**Background**
A rental firm lends first-person-view quadcopters to film crews and flying schools. Its customers fly through gates and trees, and machines often come back with a broken arm. The firm fits its own motors, propellers, boards, camera and battery. It needs a bare frame kit for a 6-inch quadcopter that it can repair at the field.

**Goals**
- 1,500 kits a year, at a making cost of no more than €55 each.
- A broken arm is changed in 15 minutes with hand tools, with the boards left in place. One spare fits all four corners.
- The camera tilts from 15° down to 40° up. With the camera level, it can be set at places at least 5 mm apart fore and aft.
- The camera is shielded from motor vibration.

**Constraints**
- Complete kit: 180 g at most.
- Without propellers, battery or action camera, it fits a case pocket of 265 x 210 x 45 mm.
- Propellers of 152 mm clear one another and the frame by at least 5 mm.
- Each motor pulls 16 N. The craft flies at 0.8 kg, of which 0.41 kg is battery and action camera carried on top.
- At full thrust no motor rises more than 1 mm relative to the body.
- 100 N sideways at any motor breaks nothing.
- Motors: up to 28 mm across, M3 screws on 16 or 19 mm bolt circles.
- Flight boards: a central stack up to 18 mm high, on 30.5 or 20 mm squares (M3), or a single board on a 25.5 mm square turned by 45° (M2). A video unit behind it uses a 30.5 mm (M3), 25.5 mm or 20 mm (M2) square.
- Camera: 20 mm wide, with two M2 screws on each side, 6.5 mm apart, one above the other.
- Battery strap: 20 mm wide.
- Use outdoors, on wet grass and grit.

---

**What the frame has to carry**

Thrust is 16 N at each motor. At full throttle everything on board feels 4 x 16 / 0.8 = 80 m/s², so the 0.41 kg on top presses down with 33 N. The hard case is a gate post: 100 N sideways at a motor, 100 mm from its clamp, makes 10 N·m.

**Design decisions**

1. **Propellers and case set the plan.** The tail is 39.4 mm wide. In a square layout the motors would need a pitch of about 197 mm to keep the propellers 5 mm off it. With the arm tips that is about 227 mm long, and the pocket is 210 mm. I therefore spread the motors 204 mm across and 161 mm along. The propellers clear each other by 161 - 152 = 9 mm and the tail by about 6 mm. The frame measures 237 x 189 mm.

2. **Separate arms.** A one-piece floor with four arms has fewer screws, but one broken arm scraps it. Four loose arms between two floor plates suit a rental fleet. The arm is chamfered on both faces, so it serves the other side when turned over. One spare fits every corner.

3. **Carbon-fibre epoxy sheet, 5.5 mm thick.** Taken as a cantilever 13 mm wide at 50 GPa, the arm rises 16 x 100³ / (3 x 50,000 x 180) = 0.6 mm. At 4.5 mm it would rise 1.1 mm and fail. Aluminium of equal stiffness would raise the arms from 64 g to about 103 g and the kit to about 202 g, over the limit. The highest thrust stress is at the clamp hole: 1,600 N·mm / 65 mm³ = 25 MPa, against 600 MPa for the sheet.

4. **A solid root that leans on its neighbours.** A root with an open slot would come out with one screw fewer removed, but the slot would cut through the part that bears on the other arms and weaken it. I keep all three holes closed. Each root butts on two neighbours and on an 8 mm square key in the middle, with 0.02 mm of play a side. The clamp hole is 3.1 mm, close on its M3 screw, so the root cannot back away. The shank narrows towards the motor as the moment falls. Sideways, it sees 100 x 79 / 150 = 53 MPa at its first taper point.

5. **Two floor plates that overlap only at the arms.** The front plate runs under the arms to the nose, the rear plate over them to the tail. Two full-length plates would add about 12 g, most of the 17 g left under the mass limit. Both are 2.5 mm carbon sheet, as is the top plate. The clamp screws pull on flanged press nuts on top of the rear plate. The other eight screws run into knurled nuts in its underside. These nuts are 1.8 mm high in seats 2 mm deep, so the plate rests on the arms and not on the nuts.

6. **A 20 mm bay.** Short posts of 20 mm take the 18 mm stack and give an overall height of 39.5 mm. Posts of 30 mm would give 49.5 mm, too high for the pocket. The long posts stand on the lower plate, so they measure 20 + 5.5 + 2.5 = 28 mm.

7. **Camera place by turning an insert.** A row of holes in metal would give fixed places but carry vibration. I put a soft TPU insert into a window in each aluminium side frame. Its outline looks the same after half a turn, but it cannot turn in place. The pivots lie 1 and 3 mm ahead of its centre, and 1 and 3 mm behind it when turned. That makes four places over 6 mm. Arc slots give 18° down to 45° up. The inserts leave 20 mm between them and the side frames 22 mm, so the camera stays clear of the side frames. No axis is driven; screw friction holds the tilt.

8. **Soft nose and battery pad.** A TPU bumper covers the front plate's edge. The rubber pad is 2 mm thick, which keeps the battery above the 1.65 mm screw heads.

**Making, at 1,500 kits a year**

- Arms, key and three plates: routed from carbon sheet. This needs no moulds, and the key comes from arm offcuts.
- Side frames: milled in 7075-T6 from both sides, tapped, tumbled and anodised. One shape serves both sides. Carbon attacks bare aluminium in the wet, hence the anodising.
- Inserts and bumper: injection moulded in TPU, with 1° of draft on all but the inserts' short plugs and the bumper's screw seats. The price aim decides for one family tool over three separate ones.
- Battery pad: die-cut from adhesive-backed EPDM sheet.
- Bought: hexagon posts, cone washers, nuts, spacers, plain washers, and M3 screws with threadlocker.

**Cables**

Motor wires lie on the arms. Slots of 4.5 x 2.2 mm in the rear plate and the tail of the top plate take cable ties. The battery lead drops through the top plate's windows.

**Assembly**

1. Lay four arms on the front plate and drop in the key.
2. Press the nuts into the rear plate and lay it on the arms.
3. From below, fit the cone washers and clamp screws, then the key screws and stack screws. Push the roots together and tighten crosswise.
4. Screw on the posts and side frames, then the bumper with its sleeves and washers.
5. Press in the inserts from inside.
6. Screw down the top plate and stick on the pad.

**Changing an arm**

Unscrew the motor and free its wires. Take off the board nut at that corner, remove the arm's three screws from below and ease the others. The arm slides out along its own axis. The boards stay on their other three screws.

**Check against the brief**

- Case pocket: met, 237 x 189 x 39.5 mm in 265 x 210 x 45 mm, with motors that stand up to 32 mm above the arms.
- Mass: met by estimate. The pieces add up to about 163 g. That is over my own aim of 140 g but 17 g under the limit of 180 g. To be weighed.
- Propeller clearance: met seen from above, 6 mm at the tail. The height over the arms depends on the firm's motors, which must hold the blades at least 5 mm above them; the firm has to confirm this.
- Motor rise: 0.6 mm calculated for the arm alone; the give of the clamp is to be tested.
- 100 N sideways: 53 MPa in the shank. The root is estimated at 55 to 70 MPa. To be tested.
- Payload: 33 N gives about 23 MPa in the top plate (33 x 59 / 4 over 20 mm of net width), against 600 MPa. Met.
- Camera: places met, 6 mm fore and aft when level, against 5 mm. The slots give 18° down to 45° up, but the tilt is still open. Whether the body clears the plates at full tilt depends on the firm's camera; to be tested.
- Motor, board, camera and strap fits: met. The arm's slots span the 16 and 19 mm circles, the rear plate has every board square, the camera's slots lie 6.5 mm apart, and the top plate's waist gives the 20 mm strap 31 mm. For boards on the central 20 mm square, the long stack screws and the short key screws change places.
- One spare for four corners: met. Arm change in 15 minutes: to be tested.
- Vibration and wet use: to be tested. The steel screws will need replacing in time, unless they are changed to stainless steel.
- Cost: not costed. Flat routed parts, repeated shapes and the single family tool serve it. Prices for 1,500 kits must be set against the €55 before release.

**Weak spots**

- An arm needs three screws out, and one of them passes through the boards.
- With about 40 g at its end, an arm rings near 125 Hz, which the rotors cross at 7,500 rpm. The hover speed with the firm's motors must be worked out; if it lies near this, the arm must be made stiffer.
- The turned 25.5 mm square has M2 threads cut in laminate, because the front plate lies under three of the four holes. They will not stand frequent use. Flanged M2 press nuts from below must replace them.
- The arm tips reach about 10 mm ahead of the bumper, so a wide obstacle hits them first. Soft caps for them are to be put to the firm.

design.py (build123d, millimetres) builds the pieces and their assembly, and ends with product, the parts list, where each made piece names the folder of its shop programs. Its other words: bodies: what moves as one, the first standing still; joins: how the copies of a body hold; joints: a tree, each at 0 in the pose drawn; after: joints that move first; holds_by: the pair that keeps a setting, or hand, or load; order: each copy with the way it comes from, and how far; show: about six seconds of the product at work; comes_out: pulls right out; carries: the load of its use; yearly: how many are made in a year; spec: the ratings, loads, sizes and flows of such a product; turn: leaves its place by turning.

FILE: design.py
"""Frame kit for a 6-inch FPV quadcopter: x to starboard, y forward, z up."""
import math

from build123d import *


# Stock and height stack
CARBON_SHEET = "3K carbon-fibre epoxy laminate"  # the sheet to order for arms, key and plates: at least 50 GPa and 600 MPa in bending
LAMINATE = "phenolic laminate"
PLATE_T = 2.5
ARM_T = 5.5
PAD_T = 2
PAD_LEDGE = 0.3  # of top plate, round the pad and inside its windows
EDGE_CHAMFER = 0.4
SHORT_POST = 20
LONG_POST = SHORT_POST + ARM_T + PLATE_T

# Screw holes
M3, M3_PITCH, M3_CORE, M3_CLEAR = 3, 0.5, 2.5, 3.2
M3_SINK = 3.4
M2, M2_PITCH, M2_CLEAR = 2, 0.4, 2.2
DRILL_ANGLE = 140
TIE_SLOT = (4.5, 2.2)

# Screw places on the starboard side, (x, y)
CLAMP = (22, 20.5)
MOTOR = (102, 80.5)
LONG_POST_AT = (12.25, 29.5)
SHORT_POSTS_AT = [(15.25, -29.5), (16.25, -76.5)]
CAGE_X = 13.5
CAGE_TOP_SCREW = 66
CAGE_FOOT_SCREW = 63
BUMPER_SCREW = 76

# Board bays: the standard 30.5, 25.5 and 20 mm squares of flight stacks and video units
BAY_LARGE, BAY_MIDDLE, BAY_SMALL = 30.5, 25.5, 20
REAR_BAY_Y = -52

# Arm, along its own x from the clamp screw; outlines are corners (x, y, radius)
ARM_LENGTH = math.dist(CLAMP, MOTOR)
ARM_ANGLE = math.degrees(math.atan2(MOTOR[1] - CLAMP[1], MOTOR[0] - CLAMP[0]))
ARM_SHANK = [(-2, 8, 100), (21, 6.4, 200), (82.3, 4.8, 20)]
MOTOR_PAD = [(-7.4, 12.2, 4), (1.2, 9.3, 14), (7.8, 10.8, 4.5)]  # from the motor's axis
NOSE_TIP = (24.2, 6.5)  # corner ahead of the motor, radius
NOSE_WINDOW = [(18.5, 0, 2.3), (9.3, 4.8, 2.3)]
MOTOR_BORE = 8.5
MOTOR_CIRCLES = (16, 19)  # standard M3 bolt circles of FPV motors
ROOT_ALONG, ROOT_ACROSS = 14, 8  # the roots butt on one another along the frame's centre lines, out to these corners
ROOT_RADIUS = 0.8
ROOT_HOLE = 3.1  # close on the clamp screw, so that the root cannot back away from its neighbours

# Arm key: a square of arm offcut, with a corner in the notch of each root
KEY_SIDE, KEY_RADIUS = 8, 2
KEY_PLAY, NOTCH_RADIUS = 0.02, 1.5  # a side; the notch's corner

# Front floor plate, starboard half from the nose
FRONT_NOSE = [(0, 82.7, 20), (17.1, 80.6, 3.5)]
FRONT_OUTLINE = FRONT_NOSE + [(17.1, 60, 6), (15.7, 55.5, 12), (15.7, 39.5, 22), (33, 20.5, 6.5), (15.8, 4.8, 4), (31.7, -23.5, 6),
                              (20, -28.5, 5), (7, -19.5, 6)]
FRONT_WINDOWS = [
    [(4, 31.8, 1.2), (9.6, 37.8, 3), (9.6, 57, 1.1), (4, 45.5, 4)],
    [(0, 73.5, 3), (6.5, 66.5, 3), (0, 52, 2)],
    [(0, 26.5, 1.5), (6.3, 21.3, 1.5), (0, 15, 1.5)],
]

# Rear floor plate, starboard half from the front
REAR_OUTLINE = [(0, 21.8, 2.8), (4, 18.6, 3.6), (21.5, 30, 7.5), (31.2, 22, 7.5), (19.2, 0, 26), (30.2, -21.3, 6.5), (18, -37.5, 28), (17.3, -62.5, 4),
                (19.7, -66.5, 4), (19.7, -80.5, 3), (0, -83.2, 30)]
REAR_WINDOWS = [
    [(0, -23, 1.5), (7.3, -28.3, 1.5), (0, -36, 1.5)],
    [(0, -51, 1.5), (8.6, -68, 2), (0, -72.3, 3)],
    [(2, -43, 1.1), (12.7, -51.5, 2), (12.2, -59.5, 1.1)],
]
REAR_TIE_AT = (20.2, 8.8)

# Top plate and battery pad, starboard halves from the front
DECK_WAIST = [(19.9, 15.5, 10), (17, 2, 41), (22.4, -15.8, 9)]
TOP_OUTLINE = [(7, 59.5, 6.9), (8.6, 71, 2.5), (16.9, 69.8, 3), (16.9, 48.5, 8), (15.2, 43, 14), (15.6, 32, 40), *DECK_WAIST,
               (19.7, -24, 8), (19.7, -30, 6), (15.4, -38.5, 16), (15.4, -63.3, 4), (19.7, -69.5, 5), (19.7, -80, 3.5), (10.3, -81.3, 4), (0, -66, 4.5)]
TOP_WINDOW = [(0, 52.2, 20), (5.4, 52.9, 1.5), (8.3, 48.4, 2), (0, 35, 2)]
TOP_TIE_AT, TOP_TIE_ANGLE = (9.4, -72.8), -55
PAD_OUTLINE = [(0, 33, 3), (10.8, 26.2, 4), (16.6, 26.2, 3.5), *DECK_WAIST, (19, -26, 2.5), (11.5, -26, 3.2), (11.5, -31, 2.5), (15.2, -35, 4),
               (15.2, -67.2, 5), (4.3, -67.2, 5), (0, -62.8, 1)]
DECK_WINDOWS = [
    [(3.5, 6, 1.5), (13.1, 20.9, 2.3), (3.5, 26.2, 1.3)],
    [(3.5, -11.7, 6), (11.1, -23.8, 2.3), (15.9, -15.8, 1.5), (12, -4, 30), (12, 10.6, 1.4), (3.5, 0.6, 5)],
    [(0, -16.2, 1.7), (6.2, -25.2, 1.5), (0, -46.4, 2.3)],
    [(9.9, -67.2, 2), (9.9, -30, 1.4), (3.5, -46.8, 10), (3.5, -59.2, 2.5)],
]

# Camera side frame, drawn flat: x forward from the camera's axis, y up, z through
CAMERA_Y = 64
CAGE_T, CAGE_WEB = 5, 2  # the frames stand 22 mm apart, the widest standard camera
CAGE_FLANGE, CAGE_FILLET = 5.5, 2
CAGE_BEVEL = 1
WINDOW_CHAMFER = 0.4  # leads the insert in on one side and takes its bead on the other
CAGE_HALF, CAGE_END, CAGE_KNEE, CAGE_KNEE_RADIUS = LONG_POST / 2, 15, -0.5, 8
CAGE_SLANT = 35
CAGE_TAP, CAGE_DRILL = 5, 5.8  # the tap goes three pitches past the tips of the screws

# Camera inserts: rounded parallelograms (half length, half height, sharp radius, blunt radius)
WINDOW = (8.5, 5.8, 2.4, 6)
INSERT_FLANGE = (10.2, 6.5, 3, 6.5)
CAMERA_WIDTH = 20  # standard width of HD FPV cameras, held by M2 screws; a 19 mm camera takes a 0.5 mm washer on each side
INSERT_X = CAGE_X - CAGE_WEB / 2
INSERT_T = INSERT_X - CAMERA_WIDTH / 2
PLUG_SQUEEZE, PLUG_BEAD = 0.15, 0.2  # a side
PIVOTS = [(3, 3.1), (1, -3.1)]  # turned over, they give four camera places 2 mm apart
TILT_SWEEP = 63  # from 18 degrees down to 45 up
MARK_AT, MARK_D = (-7.5, 3.3), 1.3
INSERT_PULL = 6
DRAFT = 1

# Bumper
BUMPER_WALL, BUMPER_FLOOR, BUMPER_END = 1.7, 2, 73
BUMPER_PLAY = 0.2
BUMPER_TONGUE = 9  # width of the floor round its screws
PLAIN_WASHER_D, PLAIN_WASHER_T, PLAIN_WASHER_SEAT = 7, 0.5, 7.3  # ISO 7089 M3, and its recess
SLEEVE_D, SLEEVE_LENGTH = 5, BUMPER_FLOOR - PLAIN_WASHER_T

# Bought hardware: posts, cone washers and nuts
POST_FLATS = 5
POST_THREAD = 8  # full thread in each end
WASHER_D, WASHER_TOP_D, WASHER_H, WASHER_RIM = 9, 7.5, 3, 0.8
WASHER_SEAT_D, WASHER_FLOOR = 6, 1.5
NUT_D, NUT_H = 5.6, 1.5
NUT_SEAT, NUT_SHANK, NUT_LEAD = 4.25, 1.5, 0.3  # seat and shank of the standard M3 broaching nut for laminates
NUT_KNURL = 4.3  # its teeth are 4.7 across and cut their way into the seat; drawn as a plain shank
STACK_NUT_SEAT, STACK_SEAT_DEPTH = 4.95, 2  # in the rear plate's underside
STACK_NUT_H = 1.8  # pressed in flush, clear of the seat's floor, so that the plate lies on the arms and not on the nuts
STACK_NUT_D, STACK_NUT_KNURL = 5, 5.3  # body, and over the teeth that cut their way into the seat; drawn plain

# Screw heads: ISO 7380 and ISO 4762, M3 (diameter, height, key, depth of socket)
BUTTON_HEAD = (5.7, 1.65, 2, 1)
CAP_HEAD = (5.5, 3, 2.5, 1.65)
CAGE_SCREW, POST_SCREW, KEY_SCREW, CLAMP_SCREW, STACK_SCREW = 6, 8, 10, 14, 28  # lengths

# Heights of the undersides; the frame stands on the heads of its clamp screws
Z_FRONT = CAP_HEAD[1] + WASHER_FLOOR
Z_ARM = Z_FRONT + PLATE_T
Z_REAR = Z_ARM + ARM_T
Z_BAY = Z_REAR + PLATE_T
Z_TOP = Z_BAY + SHORT_POST
Z_PAD = Z_TOP + PLATE_T
Z_CAMERA = Z_ARM + CAGE_HALF


def pairs(*places):
    """Starboard places with their twins to port."""
    return [(side * x, y) for x, y in places for side in (1, -1)]


def square(pitch, y=0):
    return pairs((pitch / 2, y + pitch / 2), (pitch / 2, y - pitch / 2))


CLAMPS = pairs(CLAMP, (CLAMP[0], -CLAMP[1]))
CAGE_TOPS = pairs((CAGE_X, CAGE_TOP_SCREW))
CAGE_FEET = pairs((CAGE_X, CAGE_FOOT_SCREW))
BUMPER_HOLES = pairs((CAGE_X, BUMPER_SCREW))
LONG_POSTS = pairs(LONG_POST_AT)
SHORT_POSTS = pairs(*SHORT_POSTS_AT)
STACK_PLACES = square(BAY_LARGE) + square(BAY_SMALL)
TURNED_BAY = [(BAY_MIDDLE / math.sqrt(2) * x, BAY_MIDDLE / math.sqrt(2) * y) for x, y in ((1, 0), (0, 1), (-1, 0), (0, -1))]

# Drilled holes of each plate, by diameter
FRONT_HOLES = {M3_CLEAR: CLAMPS + STACK_PLACES + LONG_POSTS + CAGE_FEET + BUMPER_HOLES}
REAR_HOLES = {M2_CLEAR: square(BAY_MIDDLE, REAR_BAY_Y) + square(BAY_SMALL, REAR_BAY_Y),
              M3_CLEAR: SHORT_POSTS + STACK_PLACES + square(BAY_LARGE, REAR_BAY_Y), NUT_SEAT: CLAMPS}
REAR_TAPPED = TURNED_BAY  # M2: the front plate lies under this square, so its board is screwed on from above
TOP_HOLES = {M3_CLEAR: CAGE_TOPS + LONG_POSTS + SHORT_POSTS}


def anticlockwise(corners):
    area = sum(a[0] * b[1] - a[1] * b[0] for a, b in zip(corners, corners[1:] + corners[:1]))
    return corners if area > 0 else corners[::-1]


def rounded(corners):
    """A face through corners (x, y, radius)."""
    corners = anticlockwise(corners)
    with BuildSketch(mode=Mode.PRIVATE) as sketch:
        with BuildLine():
            FilletPolyline([c[:2] for c in corners], radius=[c[2] for c in corners], close=True)
        make_face()
    return sketch.face()


def whole(half):
    """The corners of a symmetric outline from its starboard half."""
    return half + [(-x, y, r) for x, y, r in reversed(half) if x]


def inset(corners, distance):
    """The corners of an outline whose sides have all moved inward."""
    corners, moved = anticlockwise(corners), []
    for a, b, c in zip(corners[-1:] + corners[:-1], corners, corners[1:] + corners[:1]):
        m, n = (Vector(p[1] - q[1], q[0] - p[0]).normalized() for p, q in ((a, b), (b, c)))
        shift = (m + n) * distance / (1 + m.dot(n))
        moved.append((b[0] + shift.X, b[1] + shift.Y, b[2]))
    return moved


def window_corners(halves):
    """One window where the half starts on the centre line, else one on each side."""
    outlines = []
    for half in halves:
        outlines += [whole(half)] if half[0][0] == 0 else [half, [(-x, y, r) for x, y, r in half]]
    return outlines


def windows(halves):
    return [rounded(corners) for corners in window_corners(halves)]


def tie_slots(at, angle):
    with BuildSketch(mode=Mode.PRIVATE) as sketch:
        with Locations(at):
            SlotOverall(*TIE_SLOT, rotation=angle)
        mirror(about=Plane.YZ)
    return list(sketch.faces())


def on_arm(x, y):
    """A place of the frame, as the front right arm sees it."""
    place = (Vector(x, y) - Vector(CLAMP)).rotate(Axis.Z, -ARM_ANGLE)
    return place.X, place.Y


# Three screws clamp each root: the clamp screw and one of each stack square
ARM_HOLES = {ROOT_HOLE: [(0, 0)], M3_CLEAR: [on_arm(pitch / 2, pitch / 2) for pitch in (BAY_LARGE, BAY_SMALL)]}


def key_outline():
    with BuildSketch(mode=Mode.PRIVATE) as sketch:
        RectangleRounded(KEY_SIDE, KEY_SIDE, KEY_RADIUS)
    return sketch.face()


def arm_outline():
    side = ARM_SHANK + [(ARM_LENGTH + x, y, r) for x, y, r in MOTOR_PAD]
    # The root is solid; it bears on the key and on both its neighbours, which keeps the arm from swivelling
    notch = KEY_SIDE / 2 + KEY_PLAY
    root = [(0, ROOT_ALONG, ROOT_RADIUS), (0, notch, ROOT_RADIUS), (notch, notch, NOTCH_RADIUS), (notch, 0, ROOT_RADIUS), (ROOT_ACROSS, 0, ROOT_RADIUS)]
    return rounded([(*on_arm(x, y), r) for x, y, r in root] + [(x, -y, r) for x, y, r in side] + [(ARM_LENGTH + NOSE_TIP[0], 0, NOSE_TIP[1])] + side[::-1])


def arm_windows():
    small, large = MOTOR_CIRCLES
    tip, (x, y, r) = NOSE_WINDOW
    with BuildSketch(mode=Mode.PRIVATE) as sketch:
        with Locations((ARM_LENGTH, 0)):
            Circle(MOTOR_BORE / 2)
            with PolarLocations((small + large) / 4, 4, start_angle=45):
                SlotCenterToCenter((large - small) / 2, M3_CLEAR)
            add(rounded([tip, (x, y, r), (x, -y, r)]))
    return list(sketch.faces())


def routed(outline, cutouts, holes, thickness):
    """A piece of laminate, chamfered round both faces; the windows' edges are broken on the machine."""
    with BuildPart() as plate:
        extrude(outline, thickness)
        chamfer(plate.edges().group_by(Axis.Z)[0] + plate.edges().group_by(Axis.Z)[-1], EDGE_CHAMFER)
        for cutout in cutouts:
            extrude(cutout, thickness, dir=(0, 0, 1), mode=Mode.SUBTRACT)
        for d, places in holes.items():
            with Locations(places):
                Hole(d / 2)
    return plate.part


def make_arm():
    """The same arm, turned over, serves the other side."""
    return routed(arm_outline(), arm_windows(), ARM_HOLES, ARM_T)


def make_arm_key():
    return routed(key_outline(), [], {}, ARM_T)


def front_windows():
    return windows(FRONT_WINDOWS)


def rear_windows():
    return windows(REAR_WINDOWS) + tie_slots(REAR_TIE_AT, ARM_ANGLE)


def top_windows():
    deck = [rounded(inset(corners, PAD_LEDGE)) for corners in window_corners(DECK_WINDOWS)]
    return windows([TOP_WINDOW]) + deck + tie_slots(TOP_TIE_AT, TOP_TIE_ANGLE)


def make_front_plate():
    return routed(rounded(whole(FRONT_OUTLINE)), front_windows(), FRONT_HOLES, PLATE_T)


def make_rear_plate():
    with BuildPart() as plate:
        add(routed(rounded(whole(REAR_OUTLINE)), rear_windows(), REAR_HOLES, PLATE_T))
        with Locations(REAR_TAPPED):
            Hole(M2 / 2)
        # Seats of the stack nuts
        with Locations(hanging(STACK_PLACES, 0)):
            Hole(STACK_NUT_SEAT / 2, STACK_SEAT_DEPTH)
    return plate.part


def make_top_plate():
    return routed(rounded(whole(TOP_OUTLINE)), top_windows(), TOP_HOLES, PLATE_T)


def pad_corners():
    return inset(whole(PAD_OUTLINE), PAD_LEDGE)


def make_battery_pad():
    with BuildPart() as pad:
        extrude(rounded(pad_corners()), PAD_T)
        extrude(windows(DECK_WINDOWS), PAD_T, dir=(0, 0, 1), mode=Mode.SUBTRACT)
    return pad.part


def lozenge(half_length, half_height, sharp, blunt, grow=0):
    """A rounded parallelogram that leans back like the nose; it is the same when turned by 180 degrees."""
    slant = math.radians(CAGE_SLANT)
    x, y = half_length + grow / math.cos(slant), half_height + grow
    half = [(x + y * math.tan(slant), -y, sharp + grow), (x - y * math.tan(slant), y, blunt + grow)]
    return rounded(half + [(-a, -b, r) for a, b, r in half])


def cage_outline():
    lean = (CAGE_HALF - CAGE_KNEE) * math.tan(math.radians(CAGE_SLANT))
    half = [(CAGE_END, -CAGE_HALF, 0), (CAGE_END, CAGE_KNEE, CAGE_KNEE_RADIUS), (CAGE_END - lean, CAGE_HALF, 0)]
    return rounded(half + [(-x, -y, r) for x, y, r in half])


def tapped_hole(thread, drill):
    """A blind M3 hole from z = 0 down, with its drill's point."""
    point = M3_CORE / 2 / math.tan(math.radians(DRILL_ANGLE / 2))
    mouth = [(M3_SINK / 2, 0), (M3 / 2, (M3 - M3_SINK) / 2)]
    with BuildPart(mode=Mode.PRIVATE) as hole:
        with BuildSketch(Plane.XZ):
            Polygon((0, 0), *mouth, (M3 / 2, -thread), (M3_CORE / 2, -thread), (M3_CORE / 2, -drill), (0, -drill - point), align=None)
        revolve(axis=Axis.Z)
    return hole.part


CAGE_HOLES = [(CAGE_TOP_SCREW - CAMERA_Y, 1), (CAGE_FOOT_SCREW - CAMERA_Y, -1), (BUMPER_SCREW - CAMERA_Y, -1)]  # x, and the flange: upper or lower


def make_side_frame():
    with BuildPart() as frame:
        extrude(cage_outline(), CAGE_T / 2, both=True)
        rims = frame.edges().group_by(Axis.Z)[0] + frame.edges().group_by(Axis.Z)[-1]
        chamfer(rims.filter_by(lambda e: e.center().X > 0 and abs(e.center().Y) < CAGE_HALF - 1), CAGE_BEVEL)
        # A channel in each side leaves a web between two flanges
        with BuildSketch(Plane.YZ):
            with Locations((0, CAGE_WEB / 2 + CAGE_T / 2), (0, -CAGE_WEB / 2 - CAGE_T / 2)):
                RectangleRounded(2 * (CAGE_HALF - CAGE_FLANGE), CAGE_T, CAGE_FILLET)
        extrude(amount=CAGE_END + 1, both=True, mode=Mode.SUBTRACT)
        extrude(lozenge(*WINDOW), CAGE_T, both=True, mode=Mode.SUBTRACT)
        chamfer(frame.edges(Select.LAST).filter_by(lambda e: abs(e.center().Z) > CAGE_WEB / 4), WINDOW_CHAMFER)
        with Locations([Location((x, up * CAGE_HALF, 0), (-90 * up, 0, 0)) for x, up in CAGE_HOLES]):
            add(tapped_hole(CAGE_TAP, CAGE_DRILL), mode=Mode.SUBTRACT)
    return frame.part


def insert_openings():
    """Two slots for the camera's screws, each an arc about the other's end, and the mark that tells which way round the insert sits."""
    with BuildSketch(mode=Mode.PRIVATE) as sketch:
        for pivot, start in (PIVOTS, PIVOTS[::-1]):
            arm = Vector(start) - Vector(pivot)
            with BuildLine(mode=Mode.PRIVATE) as path:
                CenterArc(pivot, arm.length, math.degrees(math.atan2(arm.Y, arm.X)), TILT_SWEEP)
            SlotArc(path.edge(), M2_CLEAR)
        with Locations(MARK_AT):
            Circle(MARK_D / 2)
    return list(sketch.faces())


def make_right_insert():
    """The plug stands on z = 0 and points outboard; the flange lies under it."""
    with BuildPart() as insert:
        extrude(lozenge(*INSERT_FLANGE), INSERT_T, dir=(0, 0, -1), taper=DRAFT)
        extrude(lozenge(*WINDOW, grow=PLUG_SQUEEZE), CAGE_WEB - 2 * PLUG_BEAD)
        # A bead round the plug's end snaps into the window's outer chamfer; both its ramps are 45 degrees
        bead = [(0, CAGE_WEB - 2 * PLUG_BEAD), (PLUG_BEAD, CAGE_WEB - PLUG_BEAD), (0, CAGE_WEB)]
        loft([lozenge(*WINDOW, grow=PLUG_SQUEEZE + grow).moved(Location((0, 0, z))) for grow, z in bead], ruled=True)
        for way in (1, -1):
            extrude(insert_openings(), INSERT_T, dir=(0, 0, way), taper=-DRAFT, mode=Mode.SUBTRACT)
    return insert.part


def make_left_insert():
    with BuildPart() as insert:
        add(mirror(make_right_insert(), about=Plane.XY, mode=Mode.PRIVATE))
    return insert.part


def nose_outline(grow):
    """The front plate's nose, grown all round, back to the bumper's end."""
    (_, tip_y, tip_r), (x, y, r) = FRONT_NOSE
    slope = (tip_y - y) / x
    lift = grow * math.hypot(1, slope)
    return rounded(whole([(0, tip_y + lift, tip_r + grow), (x + grow, y + lift - slope * grow, r + grow), (x + grow, BUMPER_END, 0)]))


def make_bumper():
    """A lip round the nose, on a floor that lies under the front plate."""
    with BuildPart() as bumper:
        extrude(nose_outline(BUMPER_WALL), BUMPER_FLOOR + PLATE_T, taper=DRAFT)
        extrude(nose_outline(BUMPER_PLAY).moved(Location((0, 0, BUMPER_FLOOR))), PLATE_T, taper=-DRAFT, mode=Mode.SUBTRACT)
        # Seats of the two sleeves and their washers
        with BuildSketch():
            with Locations((0, BUMPER_SCREW)):
                SlotCenterToCenter(2 * CAGE_X, BUMPER_TONGUE)
        extrude(amount=BUMPER_FLOOR, taper=DRAFT)
        with Locations(hanging(BUMPER_HOLES, 0)):
            CounterBoreHole(SLEEVE_D / 2, PLAIN_WASHER_SEAT / 2, PLAIN_WASHER_T)
    return bumper.part


def ring(outside, bore, height):
    with BuildPart() as body:
        Cylinder(outside / 2, height, align=(Align.CENTER, Align.CENTER, Align.MIN))
        Hole(bore / 2)
    return body.part


def make_bumper_sleeve():  # carries the screw's clamping force through the soft bumper
    return ring(SLEEVE_D, M3_CLEAR, SLEEVE_LENGTH)


def make_bumper_washer():
    return ring(PLAIN_WASHER_D, M3_CLEAR, PLAIN_WASHER_T)


def post(length):
    with BuildPart() as bar:
        with BuildSketch():
            RegularPolygon(POST_FLATS / 2, 6, major_radius=False)
        extrude(amount=length)
        with Locations(Location((0, 0, length)), Location((0, 0, 0), (180, 0, 0))):
            Hole(M3 / 2, POST_THREAD)
    return bar.part


def make_long_post():
    return post(LONG_POST)


def make_short_post():
    return post(SHORT_POST)


def make_cone_washer():  # spreads the clamp screw's load on the laminate
    with BuildPart() as washer:
        with BuildSketch(Plane.XZ):
            Polygon((0, 0), (WASHER_D / 2, 0), (WASHER_D / 2, WASHER_RIM), (WASHER_TOP_D / 2, WASHER_H), (0, WASHER_H), align=None)
        revolve(axis=Axis.Z)
        with Locations((0, 0, WASHER_H)):
            CounterBoreHole(M3_CLEAR / 2, WASHER_SEAT_D / 2, WASHER_H - WASHER_FLOOR)
    return washer.part


def make_press_nut():
    with BuildPart() as nut:
        Cylinder(NUT_D / 2, NUT_H, align=(Align.CENTER, Align.CENTER, Align.MIN))
        Cylinder(NUT_KNURL / 2, NUT_SHANK, align=(Align.CENTER, Align.CENTER, Align.MAX))
        chamfer(nut.edges().sort_by(Axis.Z)[0], NUT_LEAD)
        Hole(M3 / 2)
    return nut.part


def make_stack_nut():  # its screw draws it down on the arm's root
    with BuildPart() as nut:
        Cylinder(STACK_NUT_D / 2, STACK_NUT_H, align=(Align.CENTER, Align.CENTER, Align.MIN))
        chamfer(nut.edges().sort_by(Axis.Z)[-1], NUT_LEAD)
        Hole(M3 / 2)
    return nut.part


def screw(length, head):
    d, height, key, socket = head
    tip = 0.36
    with BuildPart() as body:
        with BuildSketch(Plane.XZ):
            with BuildLine():
                shank = [(0, height), (0, -length), (M3 / 2 - tip, -length), (M3 / 2, tip - length), (M3 / 2, 0), (d / 2, 0)]
                if head == BUTTON_HEAD:
                    Polyline((key * 0.65, height), *shank, (d / 2, 0.3))
                    RadiusArc((d / 2, 0.3), (key * 0.65, height), -d / 2)
                else:
                    Polyline(*shank, (d / 2, height - 0.3), (d / 2 - 0.3, height), close=True)
            make_face()
        revolve(axis=Axis.Z)
        with BuildSketch(Plane.XY.offset(height)):
            RegularPolygon(key / 2, 6, major_radius=False)
        extrude(amount=-socket, mode=Mode.SUBTRACT)
    return body.part


def upright(places, z):
    return [Location((x, y, z)) for x, y in places]


def hanging(places, z):
    return [Location((x, y, z), (180, 0, 0)) for x, y in places]


def arm_place(x, y):
    """The front left and the rear right arm lie turned over."""
    heading = math.degrees(math.atan2(math.copysign(MOTOR[1] - CLAMP[1], y), math.copysign(MOTOR[0] - CLAMP[0], x)))
    return Location((x, y, Z_ARM), (0, 0, heading)) * (Location() if x * y > 0 else Location((0, 0, ARM_T), (180, 0, 0)))


def cage_place(x):
    return Location(Plane.YZ.offset(x)) * Location((CAMERA_Y, Z_CAMERA))


if __name__ == "__main__":
    arm, side_frame, long_post, short_post = make_arm(), make_side_frame(), make_long_post(), make_short_post()
    cone_washer, bumper_sleeve, bumper_washer = make_cone_washer(), make_bumper_sleeve(), make_bumper_washer()
    press_nut, stack_nut = make_press_nut(), make_stack_nut()
    cage_screw, post_screw, key_screw, stack_screw = (screw(length, BUTTON_HEAD) for length in (CAGE_SCREW, POST_SCREW, KEY_SCREW, STACK_SCREW))
    clamp_screw = screw(CLAMP_SCREW, CAP_HEAD)
    assembly = Compound(children=[
        Location((0, 0, Z_FRONT)) * make_front_plate(),  # Front plate-1
        Location((0, 0, Z_ARM)) * make_arm_key(),  # Arm key-1
        *[arm_place(x, y) * arm for x, y in CLAMPS],  # Arm
        Location((0, 0, Z_REAR)) * make_rear_plate(),  # Rear plate-1
        *[place * press_nut for place in upright(CLAMPS, Z_BAY)],  # Press nut
        *[place * stack_nut for place in upright(STACK_PLACES, Z_REAR)],  # Stack nut
        *[place * cone_washer for place in hanging(CLAMPS, Z_FRONT)],  # Cone washer
        *[place * clamp_screw for place in hanging(CLAMPS, Z_FRONT - WASHER_FLOOR)],  # Clamp screw
        *[place * stack_screw for place in hanging(square(BAY_LARGE), Z_FRONT)],  # Stack screw
        *[place * key_screw for place in hanging(square(BAY_SMALL), Z_FRONT)],  # Key screw
        *[place * short_post for place in upright(SHORT_POSTS, Z_BAY)],  # Short post
        *[place * long_post for place in upright(LONG_POSTS, Z_ARM)],  # Long post
        *[place * post_screw for place in hanging(SHORT_POSTS, Z_REAR) + hanging(LONG_POSTS, Z_FRONT)],  # Lower post screw
        *[cage_place(side * CAGE_X) * side_frame for side in (1, -1)],  # Side frame
        cage_place(INSERT_X) * make_right_insert(),  # Right insert-1
        cage_place(-INSERT_X) * make_left_insert(),  # Left insert-1
        Location((0, 0, Z_FRONT - BUMPER_FLOOR)) * make_bumper(),  # Bumper-1
        *[place * bumper_sleeve for place in upright(BUMPER_HOLES, Z_FRONT - SLEEVE_LENGTH)],  # Bumper sleeve
        *[place * bumper_washer for place in upright(BUMPER_HOLES, Z_FRONT - BUMPER_FLOOR)],  # Bumper washer
        *[place * post_screw for place in hanging(BUMPER_HOLES, Z_FRONT - BUMPER_FLOOR)],  # Bumper screw
        *[place * cage_screw for place in hanging(CAGE_FEET, Z_FRONT) + upright(CAGE_TOPS, Z_PAD)],  # Cage screw
        Location((0, 0, Z_TOP)) * make_top_plate(),  # Top plate-1
        *[place * post_screw for place in upright(SHORT_POSTS + LONG_POSTS, Z_PAD)],  # Upper post screw
        Location((0, 0, Z_PAD)) * make_battery_pad(),  # Battery pad-1
    ])


def copies(name, last, first=1):
    return [f"{name}-{n}" for n in range(first, last + 1)]


def put(names, way, travel=40):
    return {"put": names, "from": way, "travel": travel}


def female(start, end):
    return {"male": False, "d": M3, "pitch": M3_PITCH, "from": list(start), "to": list(end)}


def standoff(length, grams):
    return {"bought": f"hexagon standoff M3 x {length:g}, female-female, {POST_FLATS} across flats, black anodised aluminium", "material": "aluminium 6061-T6",
            "finish": ANODISED, "grams": grams, "threads": [female((0, 0, 0), (0, 0, POST_THREAD)), female((0, 0, length), (0, 0, length - POST_THREAD))]}


UP, DOWN = [0, 0, 1], [0, 0, -1]
PAYLOAD_KG, FLYING_KG = 0.41, 0.8
THRUST = 16  # newtons, of each of the owner's motors at full throttle
ANODISED, BRIGHT = "#222226 anodised", "zinc steel"
CARBON = {"stock": CARBON_SHEET, "material": LAMINATE, "finish": "#302d28 plastic"}

product = {
    "name": "6-inch FPV quadcopter frame",
    "yearly": 1500,
    "pieces": {
        "Arm": {"folder": "arm", **CARBON},
        "Arm key": {"folder": "arm_key", **CARBON},
        "Front plate": {"folder": "front_plate", **CARBON},
        "Rear plate": {"folder": "rear_plate", **CARBON},
        "Top plate": {"folder": "top_plate", **CARBON},
        "Side frame": {"folder": "side_frame", "material": "aluminium 7075-T6", "finish": ANODISED},
        "Right insert": {"folder": "right_insert", "material": "TPU", "finish": "#9c1016 plastic"},
        "Left insert": {"folder": "left_insert", "material": "TPU", "finish": "#9c1016 plastic"},
        "Bumper": {"folder": "bumper", "material": "TPU", "finish": "#808082 plastic"},
        "Battery pad": {"folder": "battery_pad", "material": "rubber EPDM", "finish": "#505050 plastic"},
        "Long post": standoff(LONG_POST, 1.3),
        "Short post": standoff(SHORT_POST, 0.9),
        "Cone washer": {"bought": f"cone washer for cap screws M3, {WASHER_D} x {WASHER_H}, black anodised aluminium", "material": "aluminium 6061-T6", "finish": ANODISED, "grams": 0.3},
        "Bumper sleeve": {"bought": f"aluminium round spacer M3 x {SLEEVE_LENGTH}, plain, outside {SLEEVE_D}", "material": "aluminium 6061-T6", "finish": ANODISED, "grams": 0.05},
        "Bumper washer": {"bought": "ISO7089 M3", "finish": BRIGHT},
        "Stack nut": {"bought": f"knurled press-in insert nut M3 x {STACK_NUT_H}, body {STACK_NUT_D}, {STACK_NUT_KNURL} over the knurl, steel", "material": "free-cutting steel 11SMnPb30", "finish": BRIGHT, "grams": 0.2,
                      "threads": [female((0, 0, 0), (0, 0, STACK_NUT_H))]},
        "Press nut": {"bought": "broaching press nut M3 (KF2 type), knurled, for laminate", "material": "free-cutting steel 11SMnPb30", "finish": BRIGHT, "grams": 0.3,
                      "threads": [female((0, 0, NUT_H), (0, 0, -NUT_SHANK))]},
        # Every screw runs in a metal thread and comes with a patch of medium threadlocker, which its name leaves out
        "Clamp screw": {"bought": f"ISO4762 M3x{CLAMP_SCREW}", "finish": BRIGHT},
        "Stack screw": {"bought": f"ISO7380 M3x{STACK_SCREW}", "finish": "blackened steel"},
        "Key screw": {"bought": f"ISO7380 M3x{KEY_SCREW}", "finish": BRIGHT},  # on the small stack square, round the key
        "Lower post screw": {"bought": f"ISO7380 M3x{POST_SCREW}", "finish": BRIGHT},
        "Upper post screw": {"bought": f"ISO7380 M3x{POST_SCREW}", "finish": BRIGHT},
        "Bumper screw": {"bought": f"ISO7380 M3x{POST_SCREW}", "finish": BRIGHT},
        "Cage screw": {"bought": f"ISO7380 M3x{CAGE_SCREW}", "finish": BRIGHT},
    },
    "bodies": {"frame": ["Front plate-1"], "right insert": ["Right insert-1"], "left insert": ["Left insert-1"]},
    "joins": [*[[nut, "Rear plate-1", "press"] for nut in copies("Press nut", 4) + copies("Stack nut", 8)],
              ["Battery pad-1", "Top plate-1", "glue"]],  # the pad's glue is its self-adhesive back
    # The kit is sold without motors, boards or wiring. Its one adjustment: an insert is pushed out, turned over and pressed back.
    # Once out, it is loose in the fingers and on no axle
    "joints": [
        {"name": f"{name.lower()} insert", "type": "turn-slide", "on": "frame", "moves": f"{name.lower()} insert",
         "at": [side * INSERT_X, CAMERA_Y, Z_CAMERA], "axis": [-side, 0, 0], "range": {"slide": [0, INSERT_PULL], "turn": [0, 180]},
         "after": {f"{name.lower()} insert.slide": INSERT_PULL}, "comes_out": True, "holds_by": [f"{name} insert-1", frame]}
        for name, side, frame in (("Right", 1, "Side frame-1"), ("Left", -1, "Side frame-2"))
    ],
    "order": [
        {"put": ["Front plate-1"]},
        *[put([name], UP) for name in copies("Arm", 4)],
        put(["Arm key-1"], UP),
        {"group": "rear floor", "steps": [{"put": ["Rear plate-1"]}, put(copies("Stack nut", 8), DOWN), put(copies("Press nut", 4), UP)]},
        put(["@rear floor"], UP),
        put(copies("Cone washer", 4), DOWN),
        put(copies("Clamp screw", 4), DOWN),
        put(copies("Key screw", 4), DOWN),
        put(copies("Stack screw", 4), DOWN),
        put(copies("Short post", 4) + copies("Long post", 2), UP),
        put(copies("Lower post screw", 6), DOWN),
        put(copies("Side frame", 2), UP),
        put(copies("Cage screw", 2), DOWN),
        put(["Bumper-1"], DOWN),
        put(copies("Bumper sleeve", 2), DOWN),
        put(copies("Bumper washer", 2), DOWN),
        put(copies("Bumper screw", 2), DOWN),
        {"put": ["Right insert-1"], "path": [[-INSERT_PULL, 0, 0], [0, 0, 40]]},
        {"put": ["Left insert-1"], "path": [[INSERT_PULL, 0, 0], [0, 0, 40]]},
        put(["Top plate-1"], UP),
        put(copies("Upper post screw", 6) + copies("Cage screw", 4, 3), UP),
        put(["Battery pad-1"], UP),
    ],
    "show": [
        {"move": {"right insert.slide": INSERT_PULL, "left insert.slide": INSERT_PULL}, "seconds": 1.5},
        {"move": {"right insert.turn": 180, "left insert.turn": 180}, "seconds": 3},
        {"move": {"right insert.slide": 0, "left insert.slide": 0}, "seconds": 1.5},
    ],
    # The payload at full throttle, all of it on the pad
    "carries": [{"on": ["Battery pad-1"], "newtons": round(4 * THRUST * PAYLOAD_KG / FLYING_KG)}],
    "spec": {
        "grams": 140,
        "mates": [["Rear plate-1", f"holes {pitch}"] for pitch in (BAY_LARGE, BAY_MIDDLE, BAY_SMALL)] + [["Arm-1", f"PCD {d}"] for d in MOTOR_CIRCLES],
        "loads": [{"on": name, "newtons": THRUST, "way": UP, "at": [x, y, Z_REAR]} for name, (x, y) in zip(copies("Arm", 4), pairs(MOTOR, (MOTOR[0], -MOTOR[1])))],
    },
}
